**Kick-off: telepresence robot with a face screen**

Our rental customers place hosts at fairs, in shops and in clinics. They want a robot that drives among visitors, greets them with a face on a screen and carries a remote operator's video call. Their own technicians load it into vans and repair it on site. We plan 60 a year.

What it must do:
- Carry the customers' 9.6 inch tablet (228 x 141 x 8 mm) as its face, centred 950 to 1,250 mm above the floor.
- Turn the face 80° to each side, 20° up and 10° down.
- Drive at 0.8 m/s, and turn on the spot between walls 650 mm apart.
- Cross 12 mm sills. Climb 1:12 ramps and stand on them, also without power.
- Run 8 hours on a 36 V battery at a mean draw of 36 W.
- Weigh at most 22 kg.

Around people:
- A 10 N press anywhere on the screen must not tip it, wherever the face points.
- If it touches someone ahead at 0.2 m/s, it may push with 40 N at most.
- It must notice a step down in time to stop from full speed.
- No moving gap at the neck may admit a 5.6 mm child's finger probe.
- One stop control must cut all motion and brake the wheels without software. A dead robot must still be easy to push away.

It works indoors on dry floors. Fuses and boards must be in reach without taking the covers off.

Cost aim: EUR 4,500 for parts and labour, and EUR 12,000 for all tooling.

We have the usual workshop for machining, sheet metal, welding and assembly. Outside suppliers cover plastics moulding and forming, castings, extrusions, printing in several materials, springs, rubber, wood, upholstery, plating, painting and electronics.

# The design

**A tall thing on a short base**

The head sits over a metre up and the base must turn between walls 650 mm apart, so stability comes first. The pieces add up to 20.9 kg, which is 205 N. Heavy things go low: wheels, battery, boards and a steel chassis lie in the base, and the column holds little but a computer, a camera and leads. I estimate the centre of mass at 215 mm up and 30 mm behind the drive axle.

A two-wheeled balancer would have the smallest footprint, but it falls when the stop control cuts power. I take two driven wheels on one line and a swivel caster 175 mm behind. Three rigid points don't rock on an uneven floor.

That alone fails in braking. The robot noses over at 9.81 x 30 / 215 = 1.4 m/s², while stopping from 0.2 m/s within 9 mm of a soft bumper's stroke takes 0.2² / (2 x 0.009) = 2.2 m/s². Rigid front wheels would cure that, but on an uneven floor they could lift a drive wheel. So two 50 mm omni wheels ride on a sprung arm 106 mm ahead of the axle. The spring presses the arm onto an adjustable stop, and about 54 N at the wheels is needed to lift it off. At 2.2 m/s² the nose takes 20.9 x (2.2 x 0.215 - 9.81 x 0.030) / 0.106 = 35 N, so the arm acts as a rigid leg. On a sill it yields 15°, which lifts the wheels 13.6 mm.

**Wheels that are also motors**

On a 1:12 ramp the robot needs 205 / 12 = 17 N, or 0.7 N m a wheel. Geared motors would do, but between the battery's side and the tyre there are only 68 mm, too short for motor, gearhead and wheel bearings in line. A 165 mm hub motor of the scooter kind is cheap, has its bearings inside and gives 4 N m rated, 12 peak. It has no seal beyond its bearings, which dry floors allow.

Each 16 mm axle lies in a milled 6061 seat with its flat under an 8 mm steel plate. At 12 N m the 9.3 mm wide flat pries at its edge with 12 / 0.00465 = 2.6 kN. Four M8 screws at 3 kN each hold that down.

The same motors can brake. When the stop loop opens, relays join them through resistors and then short them. The same loop drops the drive relay and the driver's enable input, so wheels and neck lose power with no software. A freewheel switch opens the brake leads, so a dead robot can be pushed, and opens the stop loop too, so it can't drive unbraked. The price is that shorted motors don't hold still on a slope.

**Base**

The chassis is one flat 6 mm steel plate, laser-cut, with its top 31 mm above the floor. It is the ballast too: it weighs 2.9 kg, where aluminium would weigh 1.0 and leave the centre of mass 233 mm up. The battery drops out downward through a bay between the wheels. 36 W for 8 h is 288 Wh, or 8 Ah at 36 V; I take 8.8 Ah. Driver and safety board lie on a 6 mm shelf over the caster, which spreads the driver's heat, right under a hatch with four screws.

For touch, a rubber strip would feel only where it is fitted. I let the whole lower skirt slide back 10 mm on four guides, against two springs and two switches. The springs reach 2 x 0.80 N/mm x 16 mm = 26 N. Scanner and sonars must slow the robot to 0.2 m/s near people, since 10 mm can't take up a stop from 0.8 m/s.

Cliff sensors in the skirt, 62 mm up and dipping 22°, meet the floor 62 / tan 22° = 153 mm ahead of it, which is 199 mm beyond the omni wheels. Braking at 2.5 m/s² from 0.8 m/s takes 128 mm.

**Column: a post with clothes on**

A self-supporting shell would need thick moulded walls, and moulds for a column this tall would break the tooling budget. So a 30 x 30 slotted aluminium profile, 834 mm long, carries neck, camera, computer and shells, and the shells hold little but speakers and switches. A 10 N press at the screen's top, 1,032 mm above the gussets, bends it about 10 x 1032³ / (3 x 69,000 x 32,500) = 1.6 mm. A 20 mm profile has about a fifth of that stiffness and would give 8 mm. Slot nuts take brackets at any height, and cross pins fix the heights.

At 60 a year and EUR 12,000, the big skins are vacuum-formed ABS with 3 mm walls: front shell, rear shell, base cover and skirt, so four tools. Forming asks for draft (4° on the column, 3° on the base), and a closed column over 700 mm tall would be far too deep to draw from one sheet, so it splits into two shells. Three bent formers tie both to the mast, the front one through bonded ribs. Small intricate housings are printed in nylon, simple bonded blocks in PETG. The mast's brackets are laser-cut 5052 sheet. Hub, guides and spring cap are turned.

**Neck**

A servo could carry the head on its own output, but then each press on the screen bends its shaft. A thin 50 x 65 x 7 ball bearing takes weight and moment, and the pan servo gives torque only. A 10 N press at the screen's edge asks 10 x 0.103 = 1.0 N m for a moment, against 0.82 rated and 4.1 at stall.

The head weighs about 0.8 kg, centred 55 mm ahead of the tilt axis: 0.43 N m when upright. The tilt servo could hold it at half its rating all day, but the face could sink whenever power goes. A tension spring pulls 18.8 N at 23 mm, also 0.43 N m, and balances it. A bent U bracket runs from the servo horn to an idler bearing. Its 3 mm arms move in 4.4 mm slits.

Leads climb beside the mast through edged windows in the formers, and pass the pan hub in a curved slot with a slack loop below. The slot lets a USB-C plug through, so the tablet's lead can be changed.

**Building and repairing it**

Wheels are clamped into their seats on the bench, then go onto the chassis. Front beam, shelf, boards and mast follow, then the cage, cover and skirt. Formers, camera and computer tray go on the mast, then the finished neck, the shells and the head. The battery goes in from below, and the hatch closes last. Six screws free the rear shell. Nine from below part the chassis from cover and column.

**Check against the brief**

- Face height: met, 1,093 mm upright and 1,073 to 1,115 over the tilt range.
- Face motion: met, 90° each way, 25° up, 15° down.
- Speed 0.8 m/s: the motors are chosen for it; to be tested.
- Turning: met, a circle of about 550 mm, 565 with the skirt pushed in, 605 with the contact edge asked for below.
- Sills: 13.6 mm of lift and 16.8 mm under the lowest screws suit 12 mm. The small wheels need a run-up; to be tested.
- Ramps: climbing met, 0.7 of 4 N m. Standing without power missed: I expect it to creep at about 30 mm/s. Each tyre needs a spring-applied brake shoe that holds twice the 0.7 N m; there is room behind the wheel, but none beside the motor. It must close only once the motors are shorted, or a stop at speed could nod the robot, and a coil lifts it for driving, a hand lever for pushing.
- Running time: met at 36 W with a new pack, 317 / 36 = 8.8 h. Once it has lost 9% of its capacity it falls short of 8 h, so I must ask the buyer when packs are to be replaced. The brake coils may add 317 / 8 - 36 = 3.6 W on average; to be measured.
- Mass: not shown until the missing parts are in; 20.9 kg of pieces and an estimated 0.6 kg of leads and parts on the safety board make 21.5. That leaves 0.5 kg for brakes, contact edge and grips, to be weighed with them. If they need more, each 10 cm² of window cut in the chassis takes off 47 g.
- Press on the screen: met, if the estimated centre of mass holds. The worst direction is diagonal, over the line from wheel to caster: 205 x 91 / 1,158 = 16 N.
- Touch at 0.2 m/s: 26 N of spring; that it stops within the stroke is to be tested.
- Steps down: 128 of 199 mm before delays; to be tested.
- Finger probe: the bracket's slits meet it at 4.4 mm; the whole neck is to be probed.
- Stop and pushing: met by the circuit; braking distance, about 240 mm, or 240 x 22 / 20.9 = 250 at the full 22 kg, to be tested, and so is pushing with the brake shoes lifted by hand.
- Access: met for the fuses, motor driver and safety board, through the hatch. The cased computer and converters need the rear shell off. I must ask whether the buyer counts these as boards; if so, the rear shell needs a hatch that lets their whole tray out, since the converters sit on its far side.
- Loading into vans: not shown. To lift 21.5 kg it needs grips tied to the mast, which the model lacks.
- Cost: not costed; parts and labour must be quoted against EUR 4,500, and all tooling against EUR 12,000. Forming tools instead of moulds, hub motors, stock profile and laser-cut sheet serve it.

Weak spots remain. With the wheels held, a push from behind at 0.95 m lifts the front arm off its stop from about 12 N and nods the robot, and about 205 x 0.108 / 0.95 = 23 N tips it. So the stop button is pressed downward. Diagonally, over the line from wheel to caster, about 205 x 0.091 / 0.95 = 20 N tips it. With an aluminium chassis, at 19.0 kg, about 186 x 0.092 / 0.95 = 18 N would; hence the steel. Visitors can push harder, so this stays open: I must ask the buyer what shove it has to stand. More takes a wider track and a caster further back, and above 23 N omni wheels further ahead too; the turning circle may grow by 45 mm for that. Push tests from all sides must confirm these figures, and the manual must warn that a shove still tips it. The model below has none of the changes I ask for here and in the check, and mustn't be released without the wheel brakes and the contact edge. The skirt feels contact only from the front. Sides and tail need a soft contact edge, clear of the rear sensors and the charge socket, that stops backing and turning but lets the robot drive off ahead. Still to be worked out are a profile that bends round the tail's 45 mm corners, and a circuit that bars only those moves, since the motor driver has inputs for enable and forward limit alone. Near people the controller keeps the tail too to 0.2 m/s; 20 mm of edge makes the turning circle 565 + 40 = 605 mm. The mast stands on a 6 mm plate and will sway, at an estimated 7 Hz; if that blurs the call's picture, its foot needs a doubler plate. The head spring's loops have little fatigue margin, 1.2 at 870 MPa: smaller loops must lower that stress, and a life test confirm it. A battery change needs access from below, and a cradle to lay the robot in is still to be designed.

design.py (build123d, millimetres) builds the pieces and their assembly, and ends with product, the parts list, where each made piece names the folder of its shop programs. Its other words: bodies: what moves as one, the first standing still; joins: how the copies of a body hold; joints: a tree, each at 0 in the pose drawn; stops: copies that meet at the end of a range; followers: pushed along until they touch; rolls: how it runs on the floor; springs: their two ends; cables: drawn only; order: each copy with the way it comes from, and how far; show: about six seconds of the product at work; along: threaded on before the wire is fixed; yearly: how many are made in a year; spec: the ratings, loads, sizes and flows of such a product; turn: leaves its place by turning; drives: what moves each axis. Part 1 of 4:

FILE: design.py
"""Telepresence robot: a face screen on a pan-tilt neck, a tapered column and a base on two hub wheels.

z is up and the robot faces -y; "right" is +x. The origin lies on the floor midway between the drive wheels.
"""
from functools import cache
from math import asin, atan2, cos, degrees, hypot, radians, sin, tan

from build123d import *


RIGHT, LEFT, REAR, FRONT, UP, DOWN = (1, 0, 0), (-1, 0, 0), (0, 1, 0), (0, -1, 0), (0, 0, 1), (0, 0, -1)
SIDES = (1, -1)
CLEAR = {2: 2.4, 2.5: 2.9, 3: 3.4, 4: 4.5, 5: 5.5, 6: 6.6, 8: 8.4}  # ISO 273 clearance holes
PITCH, TAP_DRILL = {3: 0.5, 4: 0.7, 5: 0.8, 6: 1, 8: 1.25}, {3: 2.5, 4: 3.3, 5: 4.2, 6: 5, 8: 6.8}  # ISO 261
CLINCH_HOLE, CLINCH_BODY, STANDOFF_HOLE = {4: 5.4, 5: 6.4}, {4: 7.9, 5: 8.7}, 4.2  # for self-clinching nuts and M3 standoffs
BEND_RADIUS = {2: 2, 3: 4}  # inside, by the sheet's thickness
INSERT_LENGTH = {3: 4, 4: 6}  # heat-set inserts, in holes of d + 1

# ---- Skin of the base
BASE_HALF, BASE_FRONT, BASE_CORNER = 205, -135, 45
BASE_REAR, TAIL_HALF, TAIL_FROM, TAIL_BLEND = 235, 162, 65, 200  # the tail narrows behind the wheels
DRAFT = 3
COVER_RIM, DECK, COVER_EDGE, COVER_WALL = 85, 138, 24, 3.0
HUMP_Y, HUMP_Z, HUMP_R = -14, 64, 115  # a barrel over each wheel
HUMP_X, HUMP_FLANK, HUMP_SHOULDER, HUMP_BLEND = 142, 65, 30, 24
DECK_HOLE = (84, 52)  # for mast and cables
HATCH, HATCH_OPENING, HATCH_Y, HATCH_BOLTS = (294, 92), (256, 82), 161, (276, 36)  # over both boards, their fuses, plugs and screws
SKIRT_TOP, SKIRT_EDGE, SKIRT_WALL, SKIRT_LEAD = 83, 6, 3.0, 18  # the skirt leads the cover by more than its stroke
SKIRT_FRONT = BASE_FRONT - SKIRT_LEAD
LEDGE_HALF, LEDGE_INNER, LEDGE_END, LEDGE_CORNER = 194, -132, -102, 36  # closes the skirt's top ahead of the cover
SKIRT_OPENING, WHEEL_OPENING = (120, -143, 225.5), (193, -82, 78)  # half width, front, rear
SONAR_X, SONAR_Z, SONAR_D, SONAR_HOLE, SONAR_DEPTH = 112, 55, 16, 16.25, 16
CLIFF_X, CLIFF_Z, CLIFF_DIP = (136, 80), 62, 22  # front and rear pair; each meets the floor about 200 beyond the small wheels
CLIFF_HOLE, CLIFF_D, CLIFF_LENGTH, CLIFF_SUNK = 18, 12, 12, 4.5
PEDESTAL_HALF, PEDESTAL_FRONT, PEDESTAL_REAR, PEDESTAL_TOP, PEDESTAL_WALL = 61, -18, 114, 192, 2.5
PEDESTAL_INSET = (94, 22, 1)  # a sunken field in its front
SCAN_SILL = 176  # above it the laser scanner looks out over the wheel humps, through 220 degrees

# ---- Skin of the column
MAST_Y, SEAM_Y = 70, 58  # the mast's axis; the seam between the shells
COLUMN_ROWS = ((178, 131, 116, 52), (570, 108, 98, 42), (980, 72, 72, 30))  # height, half width, from the mast to the front, corner
COLUMN_BACK = 62  # from the mast to the flat back
COLUMN_DRAFT, COLUMN_CROWN, COLUMN_FOOT_R = 4, 3, 40  # the front's radius is three half widths
SHELL_FOOT, SHELL_TOP, SEAM = 190, 908, 0.4
FRONT_WALL, REAR_WALL = 3.0, 3.0
COLLAR_TOP = ((-84, 912), (-24, 968), (72, 966))  # its side view, from the mast's axis
COLLAR_KNEE, COLLAR_EDGE, COLLAR_WALL, COLLAR_LIP, COLLAR_HOLE = 40, 14, 2.5, 12, 71
COLLAR_VENT, COLLAR_VENT_AT = (12, 4), (18, 14)  # two slots in its slope
CHEST_HALF, CHEST_TIP, CHEST_LAP = 57, 770, 8  # the triangular speaker panel
CHEST_BEVEL, CHEST_Y = (8, 90, 4), (-16, 0)  # its rim's run at the top and at the tip, and its depth; where its tip and its top corners lie
GRILLE_PITCH, GRILLE_HOLE, GRILLE_ROWS = (8, 6.3), 2.5, 11  # its sound holes
WINDOW_Z, WINDOW_SLOT, WINDOW_VIEW, PANE = 363, (92, 30), (80, 18), (84, 24, 2)
STOP_Z, POWER_Z, STOP_D, POWER_D = 840, 690, 22, 16  # buttons at the back; the stop button is pressed downward, so it can't tip the robot
POD, POD_WALL, POD_BOLT_X, POD_BOLT_Z, POD_LEAD_Z = (60, 46, 62), 3, 24, STOP_Z - 9, STOP_Z - 44  # the stop button's housing
FREEWHEEL_X, FREEWHEEL_Z, FREEWHEEL = -36, 600, (38, 62)  # a switch that frees the wheels of a dead robot
BUTTON_HOLES, SHELL_HOLE = ((16, 0, POD_LEAD_Z), (POWER_D + 0.3, 0, POWER_Z), (STOP_D + 0.3, FREEWHEEL_X, FREEWHEEL_Z)), 5.5
VENT, VENTS = (44, 6), [(s * 28, z) for z in range(310, 400, 14) for s in SIDES]

# ---- Skin of neck and head; heights from the tilt axis, y from the pan axis
TILT_Z, PAN = 1020, 8
PAN_RANGE, TILT_RANGE, OVERRUN = 90, (-25, 15), 5
NECK_BALL, NECK_R, NECK_WAIST, NECK_FOOT, NECK_WALL = 36, 33, -45, -83, 2.2
HEAD_W, HEAD_H, HEAD_CORNER, HEAD_Z, HEAD_WALL = 240, 160, 12, 73, 2.2
HEAD_FACE, HEAD_SEAM, HEAD_BACK, HEAD_EDGE = -70, -57, -40, 8  # depths
SCREEN, BEZEL_WINDOW, BEZEL_LIP = (207, 129), (219, 135), 2
HOOD_HALF, HOOD = 31, ((-42, -6), (-24, 10), (0, 16), (0, 44), (-42, 66))  # over the tilt bracket
HOOD_GAP, HOOD_LAP = 1.5, 30  # the hood laps so many degrees over the neck's ball, and keeps its slot shut at full nod

# ---- Drive
TYRE_D, TYRE_W, WHEEL_X, RIM_R = 165, 45, 165.5, 62
AXLE_Z, AXLE_D, AXLE_FLAT, AXLE_END = TYRE_D / 2, 16, 6.5, 101
STATOR_R, STACK, STATOR_SLOTS, MAGNETS = 52.5, 26, 27, 30
CHASSIS_Z, CHASSIS_T, PLATE_T, BAY_PLAY = 25, 6, 4, 1.5
CHASSIS_BREAK = 0.3  # the chassis's cut edges are broken on both faces
FLOOR = CHASSIS_Z + CHASSIS_T
PLATE_Z = CHASSIS_Z - PLATE_T  # the battery comes out downward, on a plate under the chassis
CHASSIS_EDGE = ((89, -40), (89, -126), (188, -126), (188, -76), (138, -76), (138, 82), (168, 82), (168, 126), (124, 140), (76, 203), (45, 203), (45, 130))  # the right half, from front to rear
SEAT_X, SEAT, SEAT_BOLTS, CLAMP_T, CLAMP_GAP = 119, (36, 56), (18, 36), 8, 0.5
SEAT_TOP, SEAT_CORNER, SEAT_THREAD = AXLE_Z + AXLE_FLAT - CLAMP_GAP, 3, 16

SEAT_ENDS, SEAT_TAIL, SEAT_FEET, MILL_R = (-62, 48), 10, (20, -50, 40), 6.5  # the feet's screws: how far apart, front and rear

# ---- Undercarriage
# The drive axles and the rear caster are rigid, so the robot stands on three points and its whole weight holds it down.
CASTER_H, CASTER_D, CASTER_W, CASTER_TRAIL, CASTER_PLATE, CASTER_PLATE_T, CASTER_BOLTS, CASTER_Y = 70, 50, 18, 15, 50, 2.5, 38, 175
UPPER = CASTER_H + CHASSIS_T  # the top of beam and shelf
BEAM_EDGE = ((137, -38), (137, -64), (92, -108), (30, -118))  # the right half
# Two omni wheels on one sprung arm prop the nose, and rise 13.6 for a sill. The arm moves between rubber stops;
# the lower one is set by its screw until the wheels bear 20 N on a level floor, so tyres 1 mm off their size don't make it rock.
OMNI_X, OMNI_Y, OMNI_D, OMNI_W, OMNI_HUB, OMNI_BORE, OMNI_ROLLERS = 33.1, -106, 50, 28, 30, 8, 4
PIVOT_Y, PIVOT_Z, PIVOT_D, ARM_SWING = -54, 31, 10, 15
ARM_W, ARM_T, ARM_BOSS, ARM_CORNER, ARM_POCKET, ARM_HOLE = 36, 10, 8, 5, (23, 4), 13
BUSH_D, BUSH_LENGTH, BUSH_FLANGE = 12, 10, (18, 1)
FORK, FORK_GAP, FORK_ROOF, FORK_BOLTS, FORK_THREAD = (58, 24), 38.4, 62, (48, 12), 12
PIVOT_PIN, OMNI_PIN = (PIVOT_D, 58.3, 62), (OMNI_BORE, 96.4, 100)  # across, grip, length
CLIPS = {PIVOT_D: (8, 16, 1), OMNI_BORE: (6, 12, 0.7)}  # DIN 6799, by the pin: groove, outside, thickness
SPRING_Y, SPRING_FOOT = -82, PIVOT_Z + ARM_T - ARM_POCKET[1]
ARM_SPRING = {"wire": 2.2, "outer": 22, "active_coils": 5.5, "free_length": 49, "fitted_length": 31}  # 54 to 75 N at the wheels
CAP_SLEEVE, CAP_FLANGE = (16.5, 6), (24, CASTER_H - SPRING_FOOT - ARM_SPRING["fitted_length"])
STOP_RING, STOP_SQUEEZE, BUFFER = (6.5, 18, 10), 1, (15, 15)
SHELF_EDGE = ((128, 120), (148, 140), (148, 184), (128, 204))
SHELF_POSTS, SHELF_TUBE = [(s * 58, y) for y in (132, 192) for s in SIDES], (12, 3)

# ---- Bumper: the whole skirt slides back against two springs; its stroke takes up a stop from 0.2 m/s, to which scanner and sonars slow the robot near things
BUMP_TRAVEL, SKIRT_PLAY = 10, 1.3
SKIRT_FOOT = CHASSIS_Z - SKIRT_PLAY - SKIRT_WALL
GUIDE_D, GUIDE_FLANGE, GUIDE_H, GUIDE_SINK = 8, (16, 2), 4, 0.5  # the formed floor is faced to thickness under each guide
GUIDES = [(s * x, y) for x, y in ((178, -100), (157, 110)) for s in SIDES]
BUMP_X, BUMP_Y, BUMP_HALF, BUMP_BOLTS, BUMP_WALL, BUMP_PAD_Y = 159, -128, 9, (31, 41), 6, -141
BUMP_SPRING_Z, BUMP_SWITCH_Z, SWITCH_LENGTH, SWITCH_TRAVEL = 44, 66, 26, 12
BUMP_SPRING = {"wire": 0.8, "outer": 8, "active_coils": 14, "free_length": 38, "fitted_length": 32}

# ---- What the base carries
BATTERY, BATTERY_Y, CAGE_WALL, CAGE_EAR_X, CAGE_EAR_Y = (150, 72, 86), 12, 2.5, 86, 27
BATTERY_PLATE, BATTERY_PLATE_Y, BATTERY_PLATE_BOLTS = (188, 93), 15.5, ((86, -3), (86, 27), (55, 56))
STRAP, STRAP_BOW = (100, 20, 1), 3  # the pack is pulled out by it
SOCKET, SOCKET_EARS, SOCKET_SUNK = (14, 32, 12), 24, 3  # the pack slides onto a socket in the cage's roof, so it has no lead
BLADE, BLADE_Y = (8, 1.6, 7), (-4, 10)  # plus and minus; off centre, so that the pack goes in one way only
PAD, PAD_GAP, CAGE_PAD_X = (30, 60, 6), 4, 32  # foam, squeezed to the gap
SOCKET_Z = CHASSIS_Z + BATTERY[2] + PAD_GAP + CAGE_WALL + 4
DRIVER, DRIVER_AT, DRIVER_BOLTS = (96, 72), (-78, HATCH_Y), (86, 48)
BOARD, BOARD_AT, BOARD_T, STANDOFF = (150, 78), (50, HATCH_Y), 1.6, 12
BOARD_BOLTS = [(x, y) for y in (-24, 19) for x in (-70.5, 0, 70.5)]
BOARD_Z, BOARD_CORNER, FUSE_AT = CASTER_H + STANDOFF, 3, (-50, 16)
DRIVER_PLUGS, DRIVER_PLUG_Z = {"left motor": (-22, -16), "right motor": (0, -16), "supply": (26, -12), "enable": (26, 4), "serial": (26, 17)}, 20
BOARD_PLUGS = {"battery": (-55, 32.5), "driver": (-56, -20), "servo supply": (-47, -32.5), "charger": (-35, 32.5), "power button": (-24, 32.5), "logic supply": (-13, 32.5),
               "left brake": (-24, -33), "right brake": (12, -33), "freewheel": (0.8, -33.5), "usb": (42.5, -38), "stop button": (59, 3.5), "serial": (0, 34), "enable": (12, 34),
               "front right cliff": (69, -2), "front right sonar": (69, 9.5), "bumper": (59, -7.8), "front left cliff": (59, -20.5), "front left sonar": (59, -32),
               "rear left sonar": (24, 34), "rear left cliff": (36, 34), "rear right cliff": (48, 34), "rear right sonar": (60, 34)}
# Nine screws from below (four of the cover, the mast's, four of the gussets) part the chassis from cover and column, which stay together.
COVER_POSTS, HATCH_BLOCKS = [(s * 78, -94) for s in SIDES], [(s * HATCH_BOLTS[0] / 2, HATCH_Y) for s in SIDES]
COVER_POST_H = DECK - COVER_WALL - UPPER
PEDESTAL_BOLTS = [(s * 53, y) for y in (42, 106) for s in SIDES]
SCANNER_Y, SCANNER_Z, SCANNER_EARS, BULKHEAD_Y = 6, 156, 24, 32
JACK_Z, JACK_HOLE, LID_T = 100, 8.2, 3

# ---- Mast and what it carries
MAST, MAST_TOP, MAST_CORE, SLOT_W, SLOT_LIP, SLOT_ROOM, SLOT_DEPTH = 30, 865, 6.8, 8.2, 2.2, 16.5, 9  # 30 x 30 profile, slot 8
MAST_THREAD = 18
GUSSET_T, GUSSET_FOOT, GUSSET_TAIL, GUSSET_TOP = 3, 30, 48, 126
GUSSET_LEVELS, GUSSET_BOLTS = (62, 110), ((35, 0), (35, 37))
SHEET = 2
FORMER_LEVELS, FORMER_HALF, FORMER_FRONT, FORMER_REAR = (222, 510, 740), 62, 36, 24
FORMER_BOLT_Z, RIB_Z, RIB_H, RIB_BOLT_X, BACK_BOLT_X, BACK_BOLT_Z = 26, 12, 10, 52, 18, 14
FORMER_WINDOW, FORMER_WINDOW_R, FORMER_WINDOW_AT = (26, 46), 6, (34, 17)
TRAY, TRAY_Z, TRAY_BOLTS = (184, 204), 364, (-90, 90)
COMPUTER, COMPUTER_Z, VESA = (116, 112, 36), 350, 75
MODULE_X, MODULE_BOLTS = 68, 36
CONVERTER, CONVERTER_Z, SMALL_MODULE, SMALL_MODULE_Z = (40, 64, 22), 318, (36, 48, 12), 426
CAMERA, CAMERA_Y, CAMERA_BOLTS, CAMERA_LEVELS = (90, 25, 25), -27, 45, (309, 329)  # depth camera of the D435 kind
CAMERA_THREAD = 3.5  # the D435's M3 holes take 3 of screw at most
CAMERA_EYES = (-32.5, -3.5, 17.5, 32.5)  # imager, projector, imager, colour
PANE_GAP, PANE_HOLE, BAFFLE_T, BAFFLE_HOLE = 2, 15, 3, 13  # foam, squeezed to the gap, seals the window's openings to the camera's own glass
CAMERA_SHELF = WINDOW_Z - 20
MAST_PIN, CAMERA_PIN_Z, TRAY_PIN_Z = (4, 24), 294, 430  # spring pins across the mast set the height of formers, camera and tray
MAST_PINS = [*[(FRONT, z + 3 * SHEET - MAST_PIN[0] / 2) for z in FORMER_LEVELS], (FRONT, CAMERA_PIN_Z), (REAR, TRAY_PIN_Z)]
SPEAKER_D, SPEAKER_X, SPEAKER_Y, SPEAKER_Z = 36, 21, 4, 882

# ---- Neck mechanism
SERVO_W, SERVO_NOSE, SERVO_TAIL, SERVO_H, HORN_TOP, HORN_D, HORN_CIRCLE = 28.5, 11.25, 35.25, 34, 36, 20.5, 16  # XM430 case
HORN_BOSS, HORN_PILOT = (8, 2), 8.1  # the horn's centre boss locates hub and tilt bracket
SERVO_BOLTS = [(s * 11, y) for y in (-8, 32) for s in SIDES]
SERVO_SEAT = 4  # wall under the servo screws' heads
# The pan servo first hangs from the hub, in line with the bearing; then a shim that fills the gap under it (0.3 to 1) is slid in, and its screws are tightened in wide holes.
SHIM, SERVO_HOLE = 0.5, 3.2
PAN_BEARING = (50, 65, 7)  # 6810
PAN_SERVO_Z, PAN_BEARING_Z = 872, 922
SOCKET_DEPTH, SOCKET_WALL, SOCKET_BOLT_Z = 40, 4, 844
RING_D, RETAINER_CIRCLE, RING_SHOULDER = 84, 75, 61
HUB_BOSS, HUB_FLANGE, HUB_POCKET, HUB_WEB, HUB_CIRCLE = 25, (54, 2), 21, 2, 35
HUB_Z = PAN_SERVO_Z + HORN_TOP
HUB_H = PAN_BEARING_Z + PAN_BEARING[2] - 0.2 - HUB_Z
WAY_R, WAY_W, WAY_FROM, WAY_ARC, HUB_SLOT = 18, 8, 272, 56, 10.6  # the cables' way through post and hub passes a USB-C plug, 12.35 x 6.5
POST_Z, POST_BASE, LINER = PAN_BEARING_Z + PAN_BEARING[2] - TILT_Z, 6, 10
POST_WALL, POST_WEB_Y, NECK_BOLT_LEVELS = (-21, -12), 8, (-66, -42)
FINGER_HALF, FINGER_R, PAN_STOP = 8, 49, (14, 8)  # the pan stop: a finger on the post, two blocks on the housing
VISOR_BACK, VISOR_TOP, VISOR_CHEEK = -23, 6, ((-24.5, 6), (-16, -2))  # the visor fills the neck covers' slot between the bracket's arms
YOKE_PLAY, NECK_SLOT_Z = 0.7, -28  # each arm runs in a slit of 4.4, too narrow for a child's finger, and stays 14 above its end
YOKE_T, YOKE_HALF, YOKE_EYE, YOKE_FACE, YOKE_H = 3, 27, 11, -53, 34
YOKE_FLAT = YOKE_FACE + YOKE_T + BEND_RADIUS[YOKE_T] + 1  # the arms taper from here
YOKE_BOLTS = [(s * 10, z) for z in (8, 26) for s in SIDES]
IDLER, IDLER_RIM, IDLER_SEAT = (6, 12, 4), (13.6, 0.8), 11.99  # MF126, pressed in up to its flange; it floats on its screw's shoulder
IDLER_X = -YOKE_HALF - IDLER_RIM[1]
IDLER_SHOULDER, IDLER_BOSS, IDLER_FLANGE = 8, 18, (22, 2)
# A spring over the tilt servo balances the head, 0.12 to 0.59 N m, within 0.02 N m at every tilt.
# It pulls 7 to 25 N over the range, which bends its loops to 870 MPa at most: a safety of 1.2 for millions of nods.
BALANCE_X, BALANCE_Z, BALANCE_Y, BALANCE_PIN, BALANCE_PINS = -5, 23, (-42, 4), 4, (55, 20)  # its pins in bracket and post
HEAD_SPRING = {"wire": 1.2, "outer": 11.5, "active_coils": 17, "initial_tension": 4, "free_length": 37, "fitted_length": BALANCE_Y[1] - BALANCE_Y[0] + BALANCE_PIN}  # inside its loops
ANCHOR_FACE, ANCHOR_Y, ANCHOR_Z, ANCHOR_GAP = BALANCE_X + BALANCE_PINS[1] / 2, (-2, 12.5), (12, 31), 13  # the post's lug for it
ANCHOR_WALLS, VISOR_NOTCH = (2, 4), (10, 2)  # the lug's floor and back; room under the spring at full nod

# ---- Inside the head
TABLET = (228, 141, 8)
TABLET_Y = HEAD_FACE + BEZEL_LIP
PLATE_BOLTS = [(s * VESA / 2, HEAD_Z + t * VESA / 2) for s in SIDES for t in SIDES]  # VESA 75
HEAD_BOLTS = [(s * x, HEAD_Z + t * (HEAD_H / 2 - 5)) for x, t in ((101, 1), (101, -1), (56, -1)) for s in SIDES]
HEAD_PAD_X, HEAD_BOSS, HEAD_PLATE_T = 66, 4, 3
KEY_X, KEY_HOLE = 80, 4  # the tablet's power key is pressed with a pin, through the bezel's top
MIC, MIC_Y, MIC_PITCH, MIC_GASKET = (64, 8, 3), -52.3, 16, 2
MIC_Z = HEAD_Z + HEAD_H / 2 - HEAD_WALL - MIC_GASKET


# ---------------------------------------------------------------- features
ADD, CUT, KEEP = Mode.ADD, Mode.SUBTRACT, Mode.INTERSECT
ON_BASE = (Align.CENTER, Align.CENTER, Align.MIN)


def block(x, y, z, mode=ADD):
    """A box between two values on each axis."""
    with Locations((min(x), min(y), min(z))):
        Box(abs(x[1] - x[0]), abs(y[1] - y[0]), abs(z[1] - z[0]), align=Align.MIN, mode=mode)


def along(at, way):
    """The place at a point whose z axis points that way."""
    return Location(Plane(at, z_dir=way))


def pegs(d, length, points, way=UP, mode=ADD):
    """Round bosses, from each point along a way."""
    with Locations(*[along(p, way) for p in points]):
        Cylinder(d / 2, length, align=ON_BASE, mode=mode)


def holes(d, depth, points, way=UP):
    pegs(d, depth, points, way, CUT)


def insert_holes(size, points, way):
    """Holes for heat-set inserts, with room for the screw's tip behind them."""
    holes(size + 1, INSERT_LENGTH[size] + 2, points, way)


def tapped_holes(size, thread, points, way):
    """Blind threads, drilled three pitches deeper."""
    holes(size, thread, points, way)
    holes(TAP_DRILL[size], drilled_depth(size, thread), points, way)


def drilled_depth(size, thread):
    return thread + round(3 * PITCH[size] + 0.4)


def span(half, middle=0):
    return middle - half, middle + half


def grid(size, at=(0, 0)):
    """The four corners of a rectangular hole pattern."""
    return [(at[0] + s * size[0] / 2, at[1] + t * size[1] / 2) for t in SIDES for s in SIDES]


def ring(d, count, start=0):
    return [(d / 2 * cos(radians(a := start + k * 360 / count)), d / 2 * sin(radians(a))) for k in range(count)]


def level(points, z):
    return [(x, y, z) for x, y in points]


def upright(points, y):
    return [(x, y, z) for x, z in points]


def facing(y):
    """A sketch plane across y: x to the right, z up, extruding forward."""
    return Plane.XZ.offset(-y)


def outline(plane, points, corner=0):
    with BuildSketch(plane) as s:
        with BuildLine():
            Polyline(*points, close=True)
        make_face()
        if corner:
            fillet(s.vertices(), corner)
    return s.sketch


def both_halves(points):
    return [*points, *[(-x, y) for x, y in reversed(points)]]


def turned(profile):
    """Revolves (diameter, z) points about z."""
    revolve(outline(Plane.XZ, [(d / 2, z) for d, z in profile]), Axis.Z)


def bent(plane, points, t):
    """The section of a sheet that is bent along a centre line."""
    with BuildSketch(plane) as s:
        with BuildLine():
            FilletPolyline(*points, radius=BEND_RADIUS[t] + t / 2)
        trace(line_width=t)
    return s.sketch


# ---------------------------------------------------------------- skin
def base_plan(z, inset, front=BASE_FRONT):
    with BuildSketch(Plane.XY.offset(z)) as s:
        Polygon(*both_halves([(BASE_HALF, front), (BASE_HALF, TAIL_FROM), (TAIL_HALF, BASE_REAR)]), align=None)
        fillet(s.vertices().group_by(Axis.Y)[1], TAIL_BLEND)
        fillet(s.vertices().group_by(Axis.Y)[0] + s.vertices().group_by(Axis.Y)[-1], BASE_CORNER)
        if inset:
            offset(amount=-inset)
    return s.sketch


def lean(height):
    return height * tan(radians(DRAFT))


@cache
def cover_body(inset=0, below=20):
    """Deck and wheel humps, so far inside the skin, and run on below the rim."""
    crest, reach = HUMP_Y + HUMP_R - inset, BASE_HALF + 40
    knee = HUMP_X + inset * tan(radians(22.5))
    with BuildPart() as p:
        with BuildSketch(Plane.XY.offset(HUMP_Z)) as s:
            Polygon((knee - HUMP_FLANK, HUMP_Y), (reach, HUMP_Y), (reach, crest), (knee, crest), (knee - HUMP_FLANK, crest - HUMP_FLANK), align=None)
            fillet(s.vertices().group_by(Axis.Y)[-1].sort_by(Axis.X)[0], HUMP_SHOULDER - inset)
        revolve(axis=Axis((0, HUMP_Y, HUMP_Z), RIGHT))
        mirror(about=Plane.YZ)
        block(span(reach), span(300), (-HUMP_R, DECK - inset))
        deck = p.faces().filter_by(Plane.XY).sort_by(Axis.Z)[-1]
        fillet([e for e in deck.edges() if abs(e.center().Y) < 250 and abs(e.center().X) < reach - 1], HUMP_BLEND + inset)
        extrude(base_plan(COVER_RIM - below, inset - lean(below)), 150, taper=DRAFT, mode=KEEP)
        walls = [f for f in p.faces() if f.bounding_box().min.Z < COVER_RIM - 1 and f.bounding_box().max.Z > COVER_RIM]
        fillet([e for f in walls for e in f.edges() if e.bounding_box().min.Z > COVER_RIM], COVER_EDGE - inset)
    return p.part


@cache
def skirt_body(inset=0, above=20):
    """A tub, so far inside the skin, and run on above the rim. It is drawn bottom up, then turned over."""
    rim = SKIRT_TOP + above
    with BuildPart() as p:
        extrude(base_plan(rim, inset - lean(above), SKIRT_FRONT), rim - SKIRT_FOOT - inset, taper=DRAFT)
        fillet(p.edges().group_by(Axis.Z)[-1], SKIRT_EDGE - inset)
        mirror(about=Plane.XY.offset(rim), mode=Mode.REPLACE)
    return p.part


def column_section(side, z, half, depth, corner, inset, past):
    """Half a section: side -1 is the crowned front, side 1 the flat back. It runs on past the seam."""
    slope, crown = tan(radians(COLUMN_DRAFT)), COLUMN_CROWN * half
    depth = (depth if side < 0 else COLUMN_BACK) + side * (MAST_Y - SEAM_Y)
    deep, wide = depth - inset, half - inset
    with BuildSketch(Plane((0, SEAM_Y, z))) as s:
        with BuildLine():
            Polyline(*both_halves([(wide + slope * past, -side * past), (wide - slope * (deep + (side < 0)), side * (deep + (side < 0)))]), close=True)
        make_face()
        if side < 0:
            with Locations((0, crown - depth)):
                Circle(crown - inset, mode=KEEP)
        fillet([v for v in s.vertices() if side * v.Y > 0], corner - inset)
    return s.sketch


@cache
def column_body(side, inset=0, past=20):
    """Half the column, so far inside the skin, with its foot turned in."""
    with BuildPart() as p:
        loft([column_section(side, *row, inset, past + inset) for row in COLUMN_ROWS])
        split(bisect_by=Plane.XY.offset(COLUMN_ROWS[0][0] + inset + 1))
        fillet(p.edges().group_by(Axis.Z)[0].sort_by(Axis.Y, reverse=side < 0)[1:], COLUMN_FOOT_R - inset)
    return p.part


@cache
def collar_body(side, inset=0, top_inset=0):
    """The column's top, which slopes down to the front."""
    (front, low), (knee, high), (rear, end) = COLLAR_TOP
    drop = top_inset / cos(atan2(high - low, knee - front))
    with BuildPart() as p:
        add(column_body(side, inset))
        split(bisect_by=Plane.XY.offset(CHEST_TIP - 30))
        with BuildSketch(Plane((0, MAST_Y, 0), x_dir=REAR, z_dir=RIGHT)) as s:
            Polygon((front, low - drop), (knee + top_inset / 2.6, high - top_inset), (rear, end - top_inset), (rear, 1000), (front, 1000), align=None)
            fillet(s.vertices().sort_by_distance((knee, high))[0], COLLAR_KNEE - top_inset)
        extrude(amount=100, both=True, mode=CUT)
        seam = SEAM_Y - side * (19.9 + inset)
        edges = [e for f in p.faces() if f.normal_at().Z > 0.6 for e in f.edges()]
        fillet([e for e in edges if edges.count(e) == 1 and side * (e.center().Y - seam) > 0], COLLAR_EDGE - inset)
    return p.part


def to_seam(side):
    split(bisect_by=facing(SEAM_Y + side * SEAM / 2), keep=Keep.TOP if side < 0 else Keep.BOTTOM)


def chest_triangle(grow=0, over=2):
    """The chest panel's outline, run on above the shell's top edge."""
    slope = CHEST_HALF / (SHELL_TOP - CHEST_TIP)
    tip, top = CHEST_TIP - grow * hypot(1, slope) / slope, SHELL_TOP + over
    with BuildSketch(facing(MAST_Y - 30)) as s:
        Polygon((0, tip), (slope * (top - tip), top), (-slope * (top - tip), top), align=None)
        fillet(s.vertices().sort_by(Axis.Y)[0], 5 + grow)
    return s.sketch


def stadium(y, size, z=WINDOW_Z):
    with BuildSketch(facing(y)) as s:
        with Locations((0, z)):
            SlotOverall(*size)
    return s.sketch


def in_skirt(x, z, end):
    """An upright place on the skirt's front (end -1) or rear (1), whose z points out of it."""
    y = (SKIRT_FRONT if end < 0 else BASE_REAR) - end * lean(SKIRT_TOP - z)
    return Location(Plane((x, y, z), x_dir=(-end, 0, 0), z_dir=(0, end, -lean(1))))


SONARS = [in_skirt(s * SONAR_X, SONAR_Z, end) for end in (-1, 1) for s in SIDES]
CLIFF_MOUNTS = [in_skirt(s * x, CLIFF_Z, end) for x, end in zip(CLIFF_X, (-1, 1)) for s in SIDES]
CLIFF_AIM = Rot(CLIFF_DIP - DRAFT, 0, 0) * Pos(0, 0, -CLIFF_SUNK)
JACK = along((0, BASE_REAR - lean(JACK_Z - COVER_RIM), JACK_Z), (0, 1, lean(1)))
BACK_Y = MAST_Y + COLUMN_BACK
BACK_BOLTS = [(s * BACK_BOLT_X, z + BACK_BOLT_Z) for z in FORMER_LEVELS for s in SIDES]
POD_BOLTS = [(s * POD_BOLT_X, POD_BOLT_Z) for s in SIDES]
STOP_Y = BACK_Y + POD[1] / 2


def deck_hole(z=0):
    with BuildSketch(Plane((0, MAST_Y + 6, z))) as s:
        RectangleRounded(*DECK_HOLE, 8)
    return s.sketch


HATCH_HOLES = grid(HATCH_BOLTS, (0, HATCH_Y))


def hatch_opening(z=0):
    with BuildSketch(Plane((0, HATCH_Y, z))) as s:
        RectangleRounded(*HATCH_OPENING, 10)
    return s.sketch


def skirt_openings():
    """For wheels and caster, for the guides, and for the key at the cover's rear screws"""
    (half, front, rear), (wide, ahead, behind) = SKIRT_OPENING, WHEEL_OPENING
    with BuildSketch(Plane.XY.offset(SKIRT_FOOT)) as s:
        Polygon(*both_halves([(half, front), (half, ahead), (wide, ahead), (wide, behind), (half, behind), (half, rear)]), align=None)
        fillet(s.vertices(), 12)
        with Locations(*[(x, y - BUMP_TRAVEL / 2) for x, y in GUIDES]):
            RectangleRounded(GUIDE_D + 1.2, GUIDE_D + BUMP_TRAVEL, 3.5)
        with Locations(*HATCH_BLOCKS):
            Circle(7)
    return s.sketch


def guide_faces():
    with BuildSketch(Plane.XY.offset(SKIRT_FOOT)) as s:
        with Locations(*[(x, y - BUMP_TRAVEL / 2) for x, y in GUIDES]):
            RectangleRounded(GUIDE_FLANGE[0] + 3, GUIDE_FLANGE[0] + BUMP_TRAVEL + 3, 7)
    return s.sketch


@cache
def make_base_cover():
    with BuildPart() as p:
        add(cover_body())
        add(cover_body(COVER_WALL), mode=CUT)
        split(bisect_by=Plane.XY.offset(COVER_RIM))
        extrude(deck_hole(DECK), -10, mode=CUT)
        extrude(hatch_opening(DECK), -10, mode=CUT)
        holes(CLEAR[4], 10, level(PEDESTAL_BOLTS + HATCH_HOLES, DECK), DOWN)
        with Locations(JACK):
            Cylinder(JACK_HOLE / 2, 12, mode=CUT)
    return p.part


@cache
def make_hatch():
    with BuildPart() as p:
        with BuildSketch():
            RectangleRounded(*HATCH, 22)
        extrude(amount=LID_T)
        holes(CLEAR[4] + 0.5, LID_T, level(grid(HATCH_BOLTS), 0))
    return p.part


@cache
def make_hatch_block():
    """Bonded under the deck; it takes two of the hatch's screws, and stands on the shelf"""
    with BuildPart() as p:
        half = HATCH_BOLTS[1] / 2 + 7
        extrude(outline(Plane.YZ, both_halves([(half, 0), (half, -12), (7, -COVER_POST_H)])), 7, both=True)
        insert_holes(4, [(0, s * HATCH_BOLTS[1] / 2, 0) for s in SIDES], DOWN)
        insert_holes(4, [(0, 0, -COVER_POST_H)], UP)
    return p.part


@cache
def make_skirt():
    with BuildPart() as p:
        add(skirt_body())
        add(skirt_body(SKIRT_WALL, 25), mode=CUT)
        split(bisect_by=Plane.XY.offset(SKIRT_TOP), keep=Keep.BOTTOM)
        extrude(skirt_openings(), 6, both=True, mode=CUT)
        extrude(guide_faces(), GUIDE_SINK, mode=CUT)
        for d, places in ((SONAR_HOLE, SONARS), (CLIFF_HOLE, CLIFF_MOUNTS)):
            with Locations(*places):
                Cylinder(d / 2, 10, mode=CUT)
    return p.part


@cache
def make_skirt_ledge():
    """Bonded inside the skirt's rim and onto the bumper pads; it slides under the cover."""
    with BuildPart() as p:
        with BuildSketch():
            add(base_plan(0, SKIRT_WALL + lean(LID_T) + 0.05, SKIRT_FRONT))
            with Locations((0, LEDGE_INNER + 100)):
                RectangleRounded(2 * LEDGE_HALF, 200, LEDGE_CORNER, mode=CUT)
            with Locations((0, LEDGE_END)):
                Rectangle(3 * BASE_HALF, 400, align=(Align.CENTER, Align.MIN), mode=CUT)
        extrude(amount=LID_T)
    return p.part


@cache
def make_cliff_mount():
    """Bonded into the skirt, flat side up; it aims a range sensor at the floor ahead"""
    behind = SKIRT_WALL + 0.1
    with BuildPart() as p:
        with BuildSketch(Plane.XY.offset(-behind)):
            Circle(12)
            Rectangle(24, 14, align=(Align.CENTER, Align.MIN))
        extrude(amount=-10)
        pegs(CLIFF_HOLE - 0.3, behind, [(0, 0, 0)], DOWN)
        with Locations(CLIFF_AIM):
            Cylinder(CLIFF_D / 2 + 0.15, 20, align=(Align.CENTER, Align.CENTER, Align.MAX), mode=CUT)
            Cylinder(CLIFF_D / 2 - 1.5, 20, mode=CUT)
    return p.part


def column_shell(side, wall):
    add(column_body(side))
    add(column_body(side, wall), mode=CUT)
    to_seam(side)
    block(span(150), span(150, MAST_Y), (SHELL_FOOT, SHELL_TOP - SEAM / 2), KEEP)


@cache
def make_front_shell():
    with BuildPart() as p:
        column_shell(-1, FRONT_WALL)
        extrude(chest_triangle(), 100, mode=CUT)
        extrude(stadium(0, WINDOW_SLOT), 100, mode=CUT)
    return p.part


@cache
def make_rear_shell():
    with BuildPart() as p:
        column_shell(1, REAR_WALL)
        holes(SHELL_HOLE, 10, upright(BACK_BOLTS + POD_BOLTS, BACK_Y), FRONT)
        for d, x, z in BUTTON_HOLES:
            holes(d, 10, [(x, BACK_Y, z)], FRONT)
        with BuildSketch(facing(BACK_Y)):
            with Locations(*VENTS):
                SlotOverall(*VENT)
        extrude(amount=10, mode=CUT)
    return p.part


@cache
def make_stop_housing():
    """A shelf on the column's back, open toward the shell"""
    (w, deep, high), t = POD, POD_WALL

    def side_view(inset):
        back, top = BACK_Y + deep - inset, STOP_Z - inset
        return outline(Plane.YZ, [(BACK_Y, top), (back, top), (back, STOP_Z - high + 18 + inset), (BACK_Y, STOP_Z - high + inset)])

    with BuildPart() as p:
        extrude(side_view(0), w / 2, both=True)
        fillet([e for e in p.edges() if e.center().Y > BACK_Y + 1], 4)
        extrude(side_view(t), POD_BOLT_X - 5, both=True, mode=CUT)
        holes(STOP_D + 0.3, t, [(0, STOP_Y, STOP_Z)], DOWN)
        insert_holes(4, upright(POD_BOLTS, BACK_Y), REAR)
    return p.part


def collar(side, wall):
    """A collar half with the lip that is bonded inside its shell; a piece apart from the shell"""
    with BuildPart() as lip:
        with Locations((0, MAST_Y, SHELL_TOP - COLLAR_LIP)):
            Box(200, 200, COLLAR_LIP + 2, align=ON_BASE)
        if side < 0:
            extrude(chest_triangle(CHEST_LAP), 100)
        add(column_body(side, wall + 0.1), mode=KEEP)
    with BuildPart() as p:
        add(collar_body(side))
        split(bisect_by=Plane.XY.offset(SHELL_TOP))
        add(lip.part)
        add(collar_body(side, wall + 2.1, COLLAR_WALL), mode=CUT)
        to_seam(side)
        holes(COLLAR_HOLE, 80, [(0, MAST_Y, SHELL_TOP)])
    return p.part


def chest_rim():
    """Fills the shell's notch round the panel, and slopes down to it in two bevels that widen toward the tip."""
    (wide, long, deep), (tip, top), high = CHEST_BEVEL, CHEST_Y, SHELL_TOP - CHEST_TIP
    chest = Plane((0, tip, CHEST_TIP), x_dir=RIGHT, z_dir=(0, -high, top - tip))

    def section(k):
        half = CHEST_HALF + 2 - k * wide
        return outline(chest.offset(1 - k * deep), [(0, k * long), (half, high + 5), (-half, high + 5)])

    with BuildPart() as p:
        extrude(chest_triangle(-0.4, 1), 100)
        add(column_body(-1, 0.3), mode=KEEP)
        add(column_body(-1, FRONT_WALL + 1), mode=CUT)
        loft([section(-3), section(1.2)], mode=CUT)
    return p.part


@cache
def make_front_collar():
    speakers = [(s * SPEAKER_X, SPEAKER_Y, SPEAKER_Z) for s in SIDES]
    with BuildPart() as seats:  # a cup for each speaker
        pegs(SPEAKER_D + 4.4, 30, [(x, y + 2, z) for x, y, z in speakers], FRONT)
        holes(SPEAKER_D + 0.4, 2, speakers, REAR)
        holes(SPEAKER_D - 4, 30, speakers, FRONT)
        add(column_body(-1, FRONT_WALL + 1), mode=KEEP)
    with BuildPart() as p:
        add(collar(-1, FRONT_WALL))
        add(chest_rim())
        with BuildSketch(Plane.XY.offset(SHELL_TOP)):
            with Locations(*both_halves([COLLAR_VENT_AT])):
                SlotOverall(*COLLAR_VENT, rotation=90)
        extrude(amount=50, mode=CUT)
        with BuildSketch(facing(SPEAKER_Y - 1)):
            for row in range(GRILLE_ROWS):
                with Locations((0, SHELL_TOP - 9 - row * GRILLE_PITCH[1])):
                    with GridLocations(GRILLE_PITCH[0], 0, GRILLE_ROWS - row, 1):
                        Circle(GRILLE_HOLE / 2)
        extrude(amount=30, mode=CUT)
        add(seats.part)  # their walls stay whole behind the sound holes
    return p.part


@cache
def make_rear_collar():
    return collar(1, REAR_WALL)


def rib(z):
    """A hoop that is bonded inside the front shell and screwed to a former"""
    rear = MAST_Y - MAST / 2 - SHEET
    with BuildPart() as room:
        block(span(150), (-100, rear - 10), span(RIB_H, z))
        add(column_body(-1, FRONT_WALL + 6), mode=KEEP)
    with BuildPart() as p:
        block(span(150), (-100, rear), span(RIB_H / 2, z))
        add(column_body(-1, FRONT_WALL + 0.1), mode=KEEP)
        add(room.part, mode=CUT)
        insert_holes(4, [(s * RIB_BOLT_X, rear, z) for s in SIDES], FRONT)
    return p.part


@cache
def make_lower_rib():
    return rib(FORMER_LEVELS[0] + RIB_Z)


@cache
def make_middle_rib():
    return rib(FORMER_LEVELS[1] + RIB_Z)


@cache
def make_upper_rib():
    return rib(FORMER_LEVELS[2] + RIB_Z)


PANE_Y = CAMERA_Y - PANE_GAP


@cache
def make_window_frame():
    with BuildPart() as spigot:
        extrude(stadium(PANE_Y, [v - 0.4 for v in WINDOW_SLOT]), 30)
        add(column_body(-1), mode=KEEP)
    with BuildPart() as p:
        extrude(stadium(PANE_Y + 0.5, [v + 12 for v in WINDOW_SLOT]), 30)
        add(column_body(-1, FRONT_WALL + 0.1), mode=KEEP)
        add(spigot.part)
        extrude(stadium(PANE_Y - PANE[2], [v + 0.6 for v in PANE[:2]]), -5, mode=CUT)
        loft([stadium(PANE_Y - PANE[2], WINDOW_VIEW), stadium(PANE_Y - PANE[2] - 8, (WINDOW_SLOT[0] + 4, WINDOW_SLOT[1] - 2))], mode=CUT)
    return p.part


def lens_mask(hole, t):
    """A plate with three openings: for one imager, for the projector, and for the other imager with the colour lens."""
    *single, imager, colour = CAMERA_EYES
    with BuildPart() as p:
        with BuildSketch():
            SlotOverall(*PANE[:2])
            with Locations(*[(x, 0) for x in single]):
                Circle(hole / 2, mode=CUT)
            with Locations(((imager + colour) / 2, 0)):
                SlotCenterToCenter(colour - imager, hole, mode=CUT)
        extrude(amount=t)
    return p.part


@cache
def make_sensor_window():
    """A black mask that is open in front of every lens, so nothing dims the camera or throws its projector's light back."""
    return lens_mask(PANE_HOLE, PANE[2])


@cache
def make_camera_gasket():
    """Stuck to the camera's face"""
    return lens_mask(BAFFLE_HOLE, BAFFLE_T)


@cache
def make_pedestal():
    """The black block under the column; the scanner looks out through its slot."""
    middle, depth = (PEDESTAL_FRONT + PEDESTAL_REAR) / 2, PEDESTAL_REAR - PEDESTAL_FRONT
    with BuildPart() as p:
        with BuildSketch(Plane((0, middle, DECK))):
            RectangleRounded(2 * PEDESTAL_HALF, depth, 8)
        extrude(amount=PEDESTAL_TOP - DECK)
        offset(amount=-PEDESTAL_WALL, openings=p.faces().sort_by(Axis.Z)[-1])
        block(span(PEDESTAL_HALF - 1), (BULKHEAD_Y, BULKHEAD_Y + 2), (DECK, PEDESTAL_TOP))
        for x, y in PEDESTAL_BOLTS:
            block(span(6, x), span(6, y), (DECK, PEDESTAL_TOP))
        block(span(SCANNER_EARS + 5), span(6, SCANNER_Y), (DECK, SCANNER_Z))
        block(span(6), span(18, SCANNER_Y), (DECK, SCANNER_Z))
        extrude(deck_hole(DECK), 5, mode=CUT)
        block(span(PEDESTAL_HALF), (PEDESTAL_FRONT, BULKHEAD_Y), (SCAN_SILL, PEDESTAL_TOP), CUT)
        with BuildSketch(facing(PEDESTAL_FRONT)):
            with Locations((0, (DECK + SCAN_SILL) / 2)):
                RectangleRounded(*PEDESTAL_INSET[:2], 3)
        extrude(amount=-PEDESTAL_INSET[2], mode=CUT)
        holes(10, 6, [(-8, BULKHEAD_Y - 2, SCANNER_Z + 8)], REAR)  # the scanner's lead
        insert_holes(4, level(PEDESTAL_BOLTS, DECK), UP)
        insert_holes(4, level(PEDESTAL_BOLTS, PEDESTAL_TOP), DOWN)
        insert_holes(3, [(s * SCANNER_EARS, SCANNER_Y, SCANNER_Z) for s in SIDES], DOWN)
    return p.part


@cache
def make_column_floor():
    """Closes the pedestal and the column's foot, lets cooling air in, and slides off the mast forward"""
    _, half, depth, corner = COLUMN_ROWS[0]
    with BuildPart() as p:
        with BuildSketch(Plane((0, MAST_Y - (depth - COLUMN_BACK) / 2, 0))) as s:
            RectangleRounded(2 * half - 48, depth + COLUMN_BACK - 42, corner)
            with Locations(*[(t * x, 10) for x in (72, 84, 96) for t in SIDES]):
                SlotOverall(60, 5, rotation=90, mode=CUT)
        extrude(amount=LID_T)
        with BuildSketch(Plane((0, MAST_Y + 6 + DECK_HOLE[1] / 2, 0))):
            RectangleRounded(DECK_HOLE[0], 2 * DECK_HOLE[1], 8)
        extrude(amount=LID_T, mode=CUT)
        holes(CLEAR[4], LID_T, level(PEDESTAL_BOLTS, 0))
    return p.part


def neck_body(inset):
    ball, tube = NECK_BALL - inset, NECK_R - inset
    with BuildPart() as p:
        with BuildSketch(Plane.XZ):
            with BuildLine():
                RadiusArc((0, ball), (ball, 0), ball)
                Polyline((ball, 0), (tube, NECK_WAIST), (tube, NECK_FOOT - inset), (0, NECK_FOOT - inset), (0, ball))
            make_face()
        revolve(axis=Axis.Z)
    return p.part


def neck_cover(side):
    seats = [(-side * POST_WALL[0], POST_WEB_Y, z) for z in NECK_BOLT_LEVELS]
    way = (side, 0, 0)
    with BuildPart() as room:
        add(neck_body(NECK_WALL))
        pegs(10.5, 20, seats, way, CUT)
    with BuildPart() as p:
        add(neck_body(0))
        add(room.part, mode=CUT)
        block((0, side * 50), span(50), span(100), KEEP)
        block(span(YOKE_HALF + YOKE_PLAY), (-50, 0), (NECK_SLOT_Z, 50), CUT)  # the tilt bracket swings here
        holes(CLEAR[3], 5, seats, way)
        holes(6.4, 20, [(x + side * 4, y, z) for x, y, z in seats], way)
    return p.part


@cache
def make_right_neck_cover():
    return neck_cover(1)


@cache
def make_left_neck_cover():
    return neck_cover(-1)


def head_outline(y, inset=0):
    with BuildSketch(facing(y)) as s:
        with Locations((0, HEAD_Z)):
            RectangleRounded(HEAD_W - 2 * inset, HEAD_H - 2 * inset, HEAD_CORNER - inset)
    return s.sketch


@cache
def make_head_bezel():
    with BuildPart() as p:
        extrude(head_outline(HEAD_SEAM), HEAD_SEAM - HEAD_FACE)
        fillet(p.edges().group_by(Axis.Y)[0], 3)
        extrude(head_outline(HEAD_SEAM, HEAD_WALL), HEAD_SEAM - TABLET_Y, mode=CUT)
        for x, z in HEAD_BOLTS:  # the bosses hold the tablet's long edges, four ribs its short ones
            block(span(5, x), (TABLET_Y, HEAD_SEAM), span(4.1, z + (-0.2 if z > HEAD_Z else 0.2)))
        for x, z in grid((TABLET[0] + 5, TABLET[1] - 50), (0, HEAD_Z)):
            block(span(2.2, x), (TABLET_Y, HEAD_SEAM), span(2, z))
        with BuildSketch(facing(TABLET_Y)):
            with Locations((0, HEAD_Z)):
                RectangleRounded(*BEZEL_WINDOW, 4)
        extrude(amount=BEZEL_LIP, mode=CUT)
        insert_holes(3, upright(HEAD_BOLTS, HEAD_SEAM), FRONT)
        holes(KEY_HOLE, HEAD_WALL + 2, [(KEY_X, TABLET_Y + TABLET[2] / 2, HEAD_Z + HEAD_H / 2)], DOWN)
    return p.part

@cache
def make_head_back():
    (front, low), _, (rear, _), (_, high), (_, top) = HOOD
    with BuildPart() as hood:
        extrude(outline(Plane.YZ, HOOD), HOOD_HALF, both=True)
        fillet([e for e in hood.edges() if e.center().Z > high + 1 and abs(e.center().X) > 1], 4)
    with BuildPart() as lap:
        extrude(outline(Plane.YZ, [(rear, 0), (rear + high * tan(radians(HOOD_LAP)), high), (rear, high)]), HOOD_HALF, both=True)
        Sphere(NECK_BALL + HOOD_GAP + HEAD_WALL, mode=KEEP)
    with BuildPart() as room:
        extrude(head_outline(HEAD_BACK - HEAD_WALL, HEAD_WALL), 30)
        fillet(room.edges().group_by(Axis.Y)[-1], HEAD_EDGE - HEAD_WALL)
        pegs(10, 20, upright(HEAD_BOLTS, HEAD_SEAM), REAR, CUT)
        pegs(10, 20, upright(PLATE_BOLTS, YOKE_FACE), REAR, CUT)
    with BuildPart() as p:
        extrude(head_outline(HEAD_BACK), HEAD_BACK - HEAD_SEAM)
        fillet(p.edges().group_by(Axis.Y)[-1], HEAD_EDGE)
        add(hood.part)
        add(room.part, mode=CUT)
        inside = [(front - 2, low - 5), (rear + 1, low - 5), (rear + 1, YOKE_H + 1), (rear - HEAD_WALL, YOKE_H + 1), (rear - HEAD_WALL, high - 1.5), (front - 2, top - 2)]
        extrude(outline(Plane.YZ, inside), HOOD_HALF - 2.5, both=True, mode=CUT)
        block(span(HOOD_HALF - 2.5), (YOKE_FACE, front), (low - 5, low + 5), CUT)  # leaves a finger's room ahead of the neck at full nod
        add(lap.part)
        Sphere(NECK_BALL + HOOD_GAP, mode=CUT)
        holes(CLEAR[3] + 0.6, 10, upright(HEAD_BOLTS, HEAD_SEAM), REAR)
        holes(7, 20, upright(HEAD_BOLTS, HEAD_SEAM + HEAD_BOSS), REAR)
        insert_holes(4, upright(PLATE_BOLTS, YOKE_FACE), REAR)
        holes(2, 6, [(k * MIC_PITCH, MIC_Y, MIC_Z) for k in (-1.5, -0.5, 0.5, 1.5)])  # sound holes
    return p.part


# ---------------------------------------------------------------- chassis
SEAT_HOLES = [p for s in SIDES for p in grid(SEAT_BOLTS, (s * SEAT_X, 0))]
BEAM_HOLES, TAIL_HOLES = ([(s * SEAT_X + t * SEAT_FEET[0] / 2, y) for s in SIDES for t in SIDES] for y in SEAT_FEET[1:])
FORK_HOLES = grid(FORK_BOLTS, (0, PIVOT_Y))
BATTERY_PLATE_HOLES = both_halves(BATTERY_PLATE_BOLTS)
GUSSET_HOLES = [(s * x, MAST_Y + y) for s in SIDES for x, y in GUSSET_BOLTS]
CAGE_HOLES = grid((2 * CAGE_EAR_X, 2 * CAGE_EAR_Y), (0, BATTERY_Y))
BUMP_HOLES = [(s * BUMP_X, BUMP_Y + y) for s in SIDES for y in BUMP_BOLTS]
DRIVER_HOLES, BOARD_HOLES = grid(DRIVER_BOLTS, DRIVER_AT), [(BOARD_AT[0] + x, BOARD_AT[1] + y) for x, y in BOARD_BOLTS]
CASTER_HOLES = grid((CASTER_BOLTS, CASTER_BOLTS), (0, CASTER_Y))
CHASSIS_M4, CHASSIS_M5 = GUIDES + CAGE_HOLES + BUMP_HOLES + BATTERY_PLATE_HOLES, BEAM_HOLES + TAIL_HOLES
SHELF_M5 = CASTER_HOLES + SHELF_POSTS


@cache
def make_chassis():
    """One flat plate, of steel as ballast, with notches for the caster and the wheels and a bay for the battery."""
    front_notch, _, corner, *_, rear_notch = CHASSIS_EDGE
    radii = {**dict.fromkeys(CHASSIS_EDGE, 8), front_notch: 30, corner: 24, rear_notch: 40}
    with BuildPart() as p:
        with BuildSketch(Plane.XY.offset(CHASSIS_Z)) as s:
            Polygon(*both_halves(CHASSIS_EDGE), align=None)
            for at, radius in radii.items():
                fillet([v for v in s.vertices() if (abs(round(v.X, 1)), round(v.Y, 1)) == at], radius)
            with Locations((0, BATTERY_Y)):
                RectangleRounded(*[v + 2 * BAY_PLAY for v in BATTERY[:2]], 6, mode=CUT)
        extrude(amount=CHASSIS_T)
        for d, points in ((CLEAR[8], [(0, MAST_Y)]), (CLEAR[5], GUSSET_HOLES + SHELF_POSTS), (5, CHASSIS_M5), (4, CHASSIS_M4)):
            holes(d, CHASSIS_T, level(points, CHASSIS_Z))
    return p.part


@cache
def make_front_beam():
    """Lies on both axle seats, and carries the front arm's fork, spring and stops, and the cover's front posts."""
    with BuildPart() as p:
        extrude(outline(Plane.XY, both_halves(BEAM_EDGE), 5), CHASSIS_T, dir=UP)
        for d, points in ((CLEAR[5], BEAM_HOLES + FORK_HOLES), (CLEAR[4], COVER_POSTS), (6, [(0, SPRING_Y)]), (4, [(0, OMNI_Y)])):
            holes(d, CHASSIS_T, level(points, 0))
    return p.part


@cache
def make_shelf():
    """Carries the rear caster below, and both boards right under the hatch; it spreads the driver's heat."""
    with BuildPart() as p:
        extrude(outline(Plane.XY, both_halves(SHELF_EDGE), 8), CHASSIS_T, dir=UP)
        for d, points in ((CLEAR[4], HATCH_BLOCKS), (STANDOFF_HOLE, BOARD_HOLES), (5, SHELF_M5), (3, DRIVER_HOLES)):
            holes(d, CHASSIS_T, level(points, 0))
    return p.part


@cache
def make_shelf_post():
    d, wall = SHELF_TUBE
    with BuildPart() as p:
        Cylinder(d / 2, CASTER_H - FLOOR, align=ON_BASE)
        Hole(d / 2 - wall)
    return p.part


@cache
def make_battery_plate():
    """Carries the battery and ties the chassis across its bay; the strap lies in its window, and four more holes clear the cage screws' tips."""
    with BuildPart() as p:
        with BuildSketch(Plane((0, BATTERY_PLATE_Y, 0))):
            RectangleRounded(*BATTERY_PLATE, 6)
            with Locations((0, BATTERY_Y - BATTERY_PLATE_Y)):
                RectangleRounded(STRAP[0] + 6, STRAP[1] + 6, 4, mode=CUT)
        extrude(amount=PLATE_T)
        holes(CLEAR[4], PLATE_T, level(BATTERY_PLATE_HOLES + CAGE_HOLES, 0))
    return p.part


def seat_profile():
    """The axle seat seen from its side; the groove takes the hub motor's 16 mm axle, and the shoulder the front beam."""
    (front, rear), half, tail = SEAT_ENDS, SEAT[1] / 2, FLOOR + SEAT_TAIL
    with BuildSketch() as s:
        with BuildLine():
            Polyline((front, CASTER_H), (front, FLOOR), (rear, FLOOR), (rear, tail))
            FilletPolyline((rear, tail), (half, tail), (half, SEAT_TOP), radius=MILL_R)
            Line((half, SEAT_TOP), (-half, SEAT_TOP))
            FilletPolyline((-half, SEAT_TOP), (-half, CASTER_H), (front, CASTER_H), radius=MILL_R)
        make_face()
        with Locations((0, AXLE_Z + AXLE_D / 2)):
            SlotOverall(2 * AXLE_D, AXLE_D, rotation=90, mode=CUT)
    return s.sketch


SEAT_FOOT_HOLES = [(t * SEAT_FEET[0] / 2, y, z) for y, z in zip(SEAT_FEET[1:], (CASTER_H, FLOOR + SEAT_TAIL)) for t in SIDES]


@cache
def make_axle_seat():
    with BuildPart() as p:
        extrude(Plane.YZ * seat_profile(), SEAT[0] / 2, both=True)
        holes(CLEAR[5], CASTER_H - FLOOR, SEAT_FOOT_HOLES, DOWN)
        tapped_holes(8, SEAT_THREAD, level(grid(SEAT_BOLTS), SEAT_TOP), DOWN)
    return p.part


def arm_profile():
    """The front arm seen from its side: a bar with an eye round the pivot and a boss round the wheels' pin."""
    front, top, axle = OMNI_Y - ARM_BOSS, PIVOT_Z + ARM_T, OMNI_D / 2
    with BuildSketch() as s:
        Polygon((PIVOT_Y, PIVOT_Z), (PIVOT_Y, top), (front, top), (front, axle), (OMNI_Y, axle), (OMNI_Y, PIVOT_Z), align=None)
        for at, r in (((PIVOT_Y, PIVOT_Z), ARM_T), ((OMNI_Y, axle), ARM_BOSS)):
            with Locations(at):
                Circle(r)
        fillet(s.vertices().filter_by_position(Axis.Y, *span(0.1, PIVOT_Z)).filter_by_position(Axis.X, OMNI_Y, PIVOT_Y), MILL_R)
        fillet(s.vertices().sort_by_distance((front, top))[0], ARM_CORNER)
    return s.sketch


@cache
def make_front_arm():
    with BuildPart() as p:
        extrude(Plane.YZ * arm_profile(), ARM_W / 2, both=True)
        holes(BUSH_D, ARM_W, [(-ARM_W / 2, PIVOT_Y, PIVOT_Z)], RIGHT)
        holes(OMNI_BORE, ARM_W, [(-ARM_W / 2, OMNI_Y, OMNI_D / 2)], RIGHT)
        holes(*ARM_POCKET, [(0, SPRING_Y, SPRING_FOOT)])
        holes(ARM_HOLE, ARM_T, [(0, SPRING_Y, PIVOT_Z)])
    return p.part


FORK_FOOT = PIVOT_Z - ARM_T


def fork_profile():
    """The pivot fork seen from the front, its two legs downward."""
    half, gap = FORK[0] / 2, FORK_GAP / 2
    with BuildSketch() as s:
        Polygon(*both_halves([(gap, FORK_ROOF), (gap, FORK_FOOT), (half, FORK_FOOT), (half, CASTER_H)]), align=None)
        fillet(s.vertices().group_by(Axis.Y)[1], MILL_R)
    return s.sketch


@cache
def make_pivot_fork():
    """Hangs under the front beam; the pin's holes are reamed in line."""
    with BuildPart() as p:
        extrude(Plane.XZ * fork_profile(), FORK[1] / 2, both=True)
        holes(PIVOT_D, FORK[0], [(-FORK[0] / 2, 0, PIVOT_Z)], RIGHT)
        tapped_holes(5, FORK_THREAD, level(grid(FORK_BOLTS), CASTER_H), DOWN)
    return p.part


@cache
def make_axle_clamp():
    with BuildPart() as p:
        with BuildSketch():
            RectangleRounded(*SEAT, SEAT_CORNER)
            with Locations(*grid(SEAT_BOLTS)):
                Circle(CLEAR[8] / 2, mode=CUT)
        extrude(amount=CLAMP_T)
    return p.part


CAP_H = CAP_FLANGE[1] + CAP_SLEEVE[1]
CAP_PROFILE = ((CAP_FLANGE[0], 0), CAP_FLANGE, (CAP_SLEEVE[0], CAP_FLANGE[1]), (CAP_SLEEVE[0], CAP_H - 0.5), (CAP_SLEEVE[0] - 1, CAP_H))


@cache
def make_spring_cap():
    """Sits on the stop screw under the beam; its sleeve centres the arm's spring."""
    with BuildPart() as p:
        turned([(CLEAR[6], 0), *CAP_PROFILE, (CLEAR[6], CAP_H)])
    return p.part


def coil(spring):
    with BuildPart() as p:
        Cylinder(spring["outer"] / 2, spring["fitted_length"], align=ON_BASE)
        Cylinder(spring["outer"] / 2 - spring["wire"], spring["fitted_length"], align=ON_BASE, mode=CUT)
    return p.part


@cache
def make_arm_spring():
    return coil(ARM_SPRING)
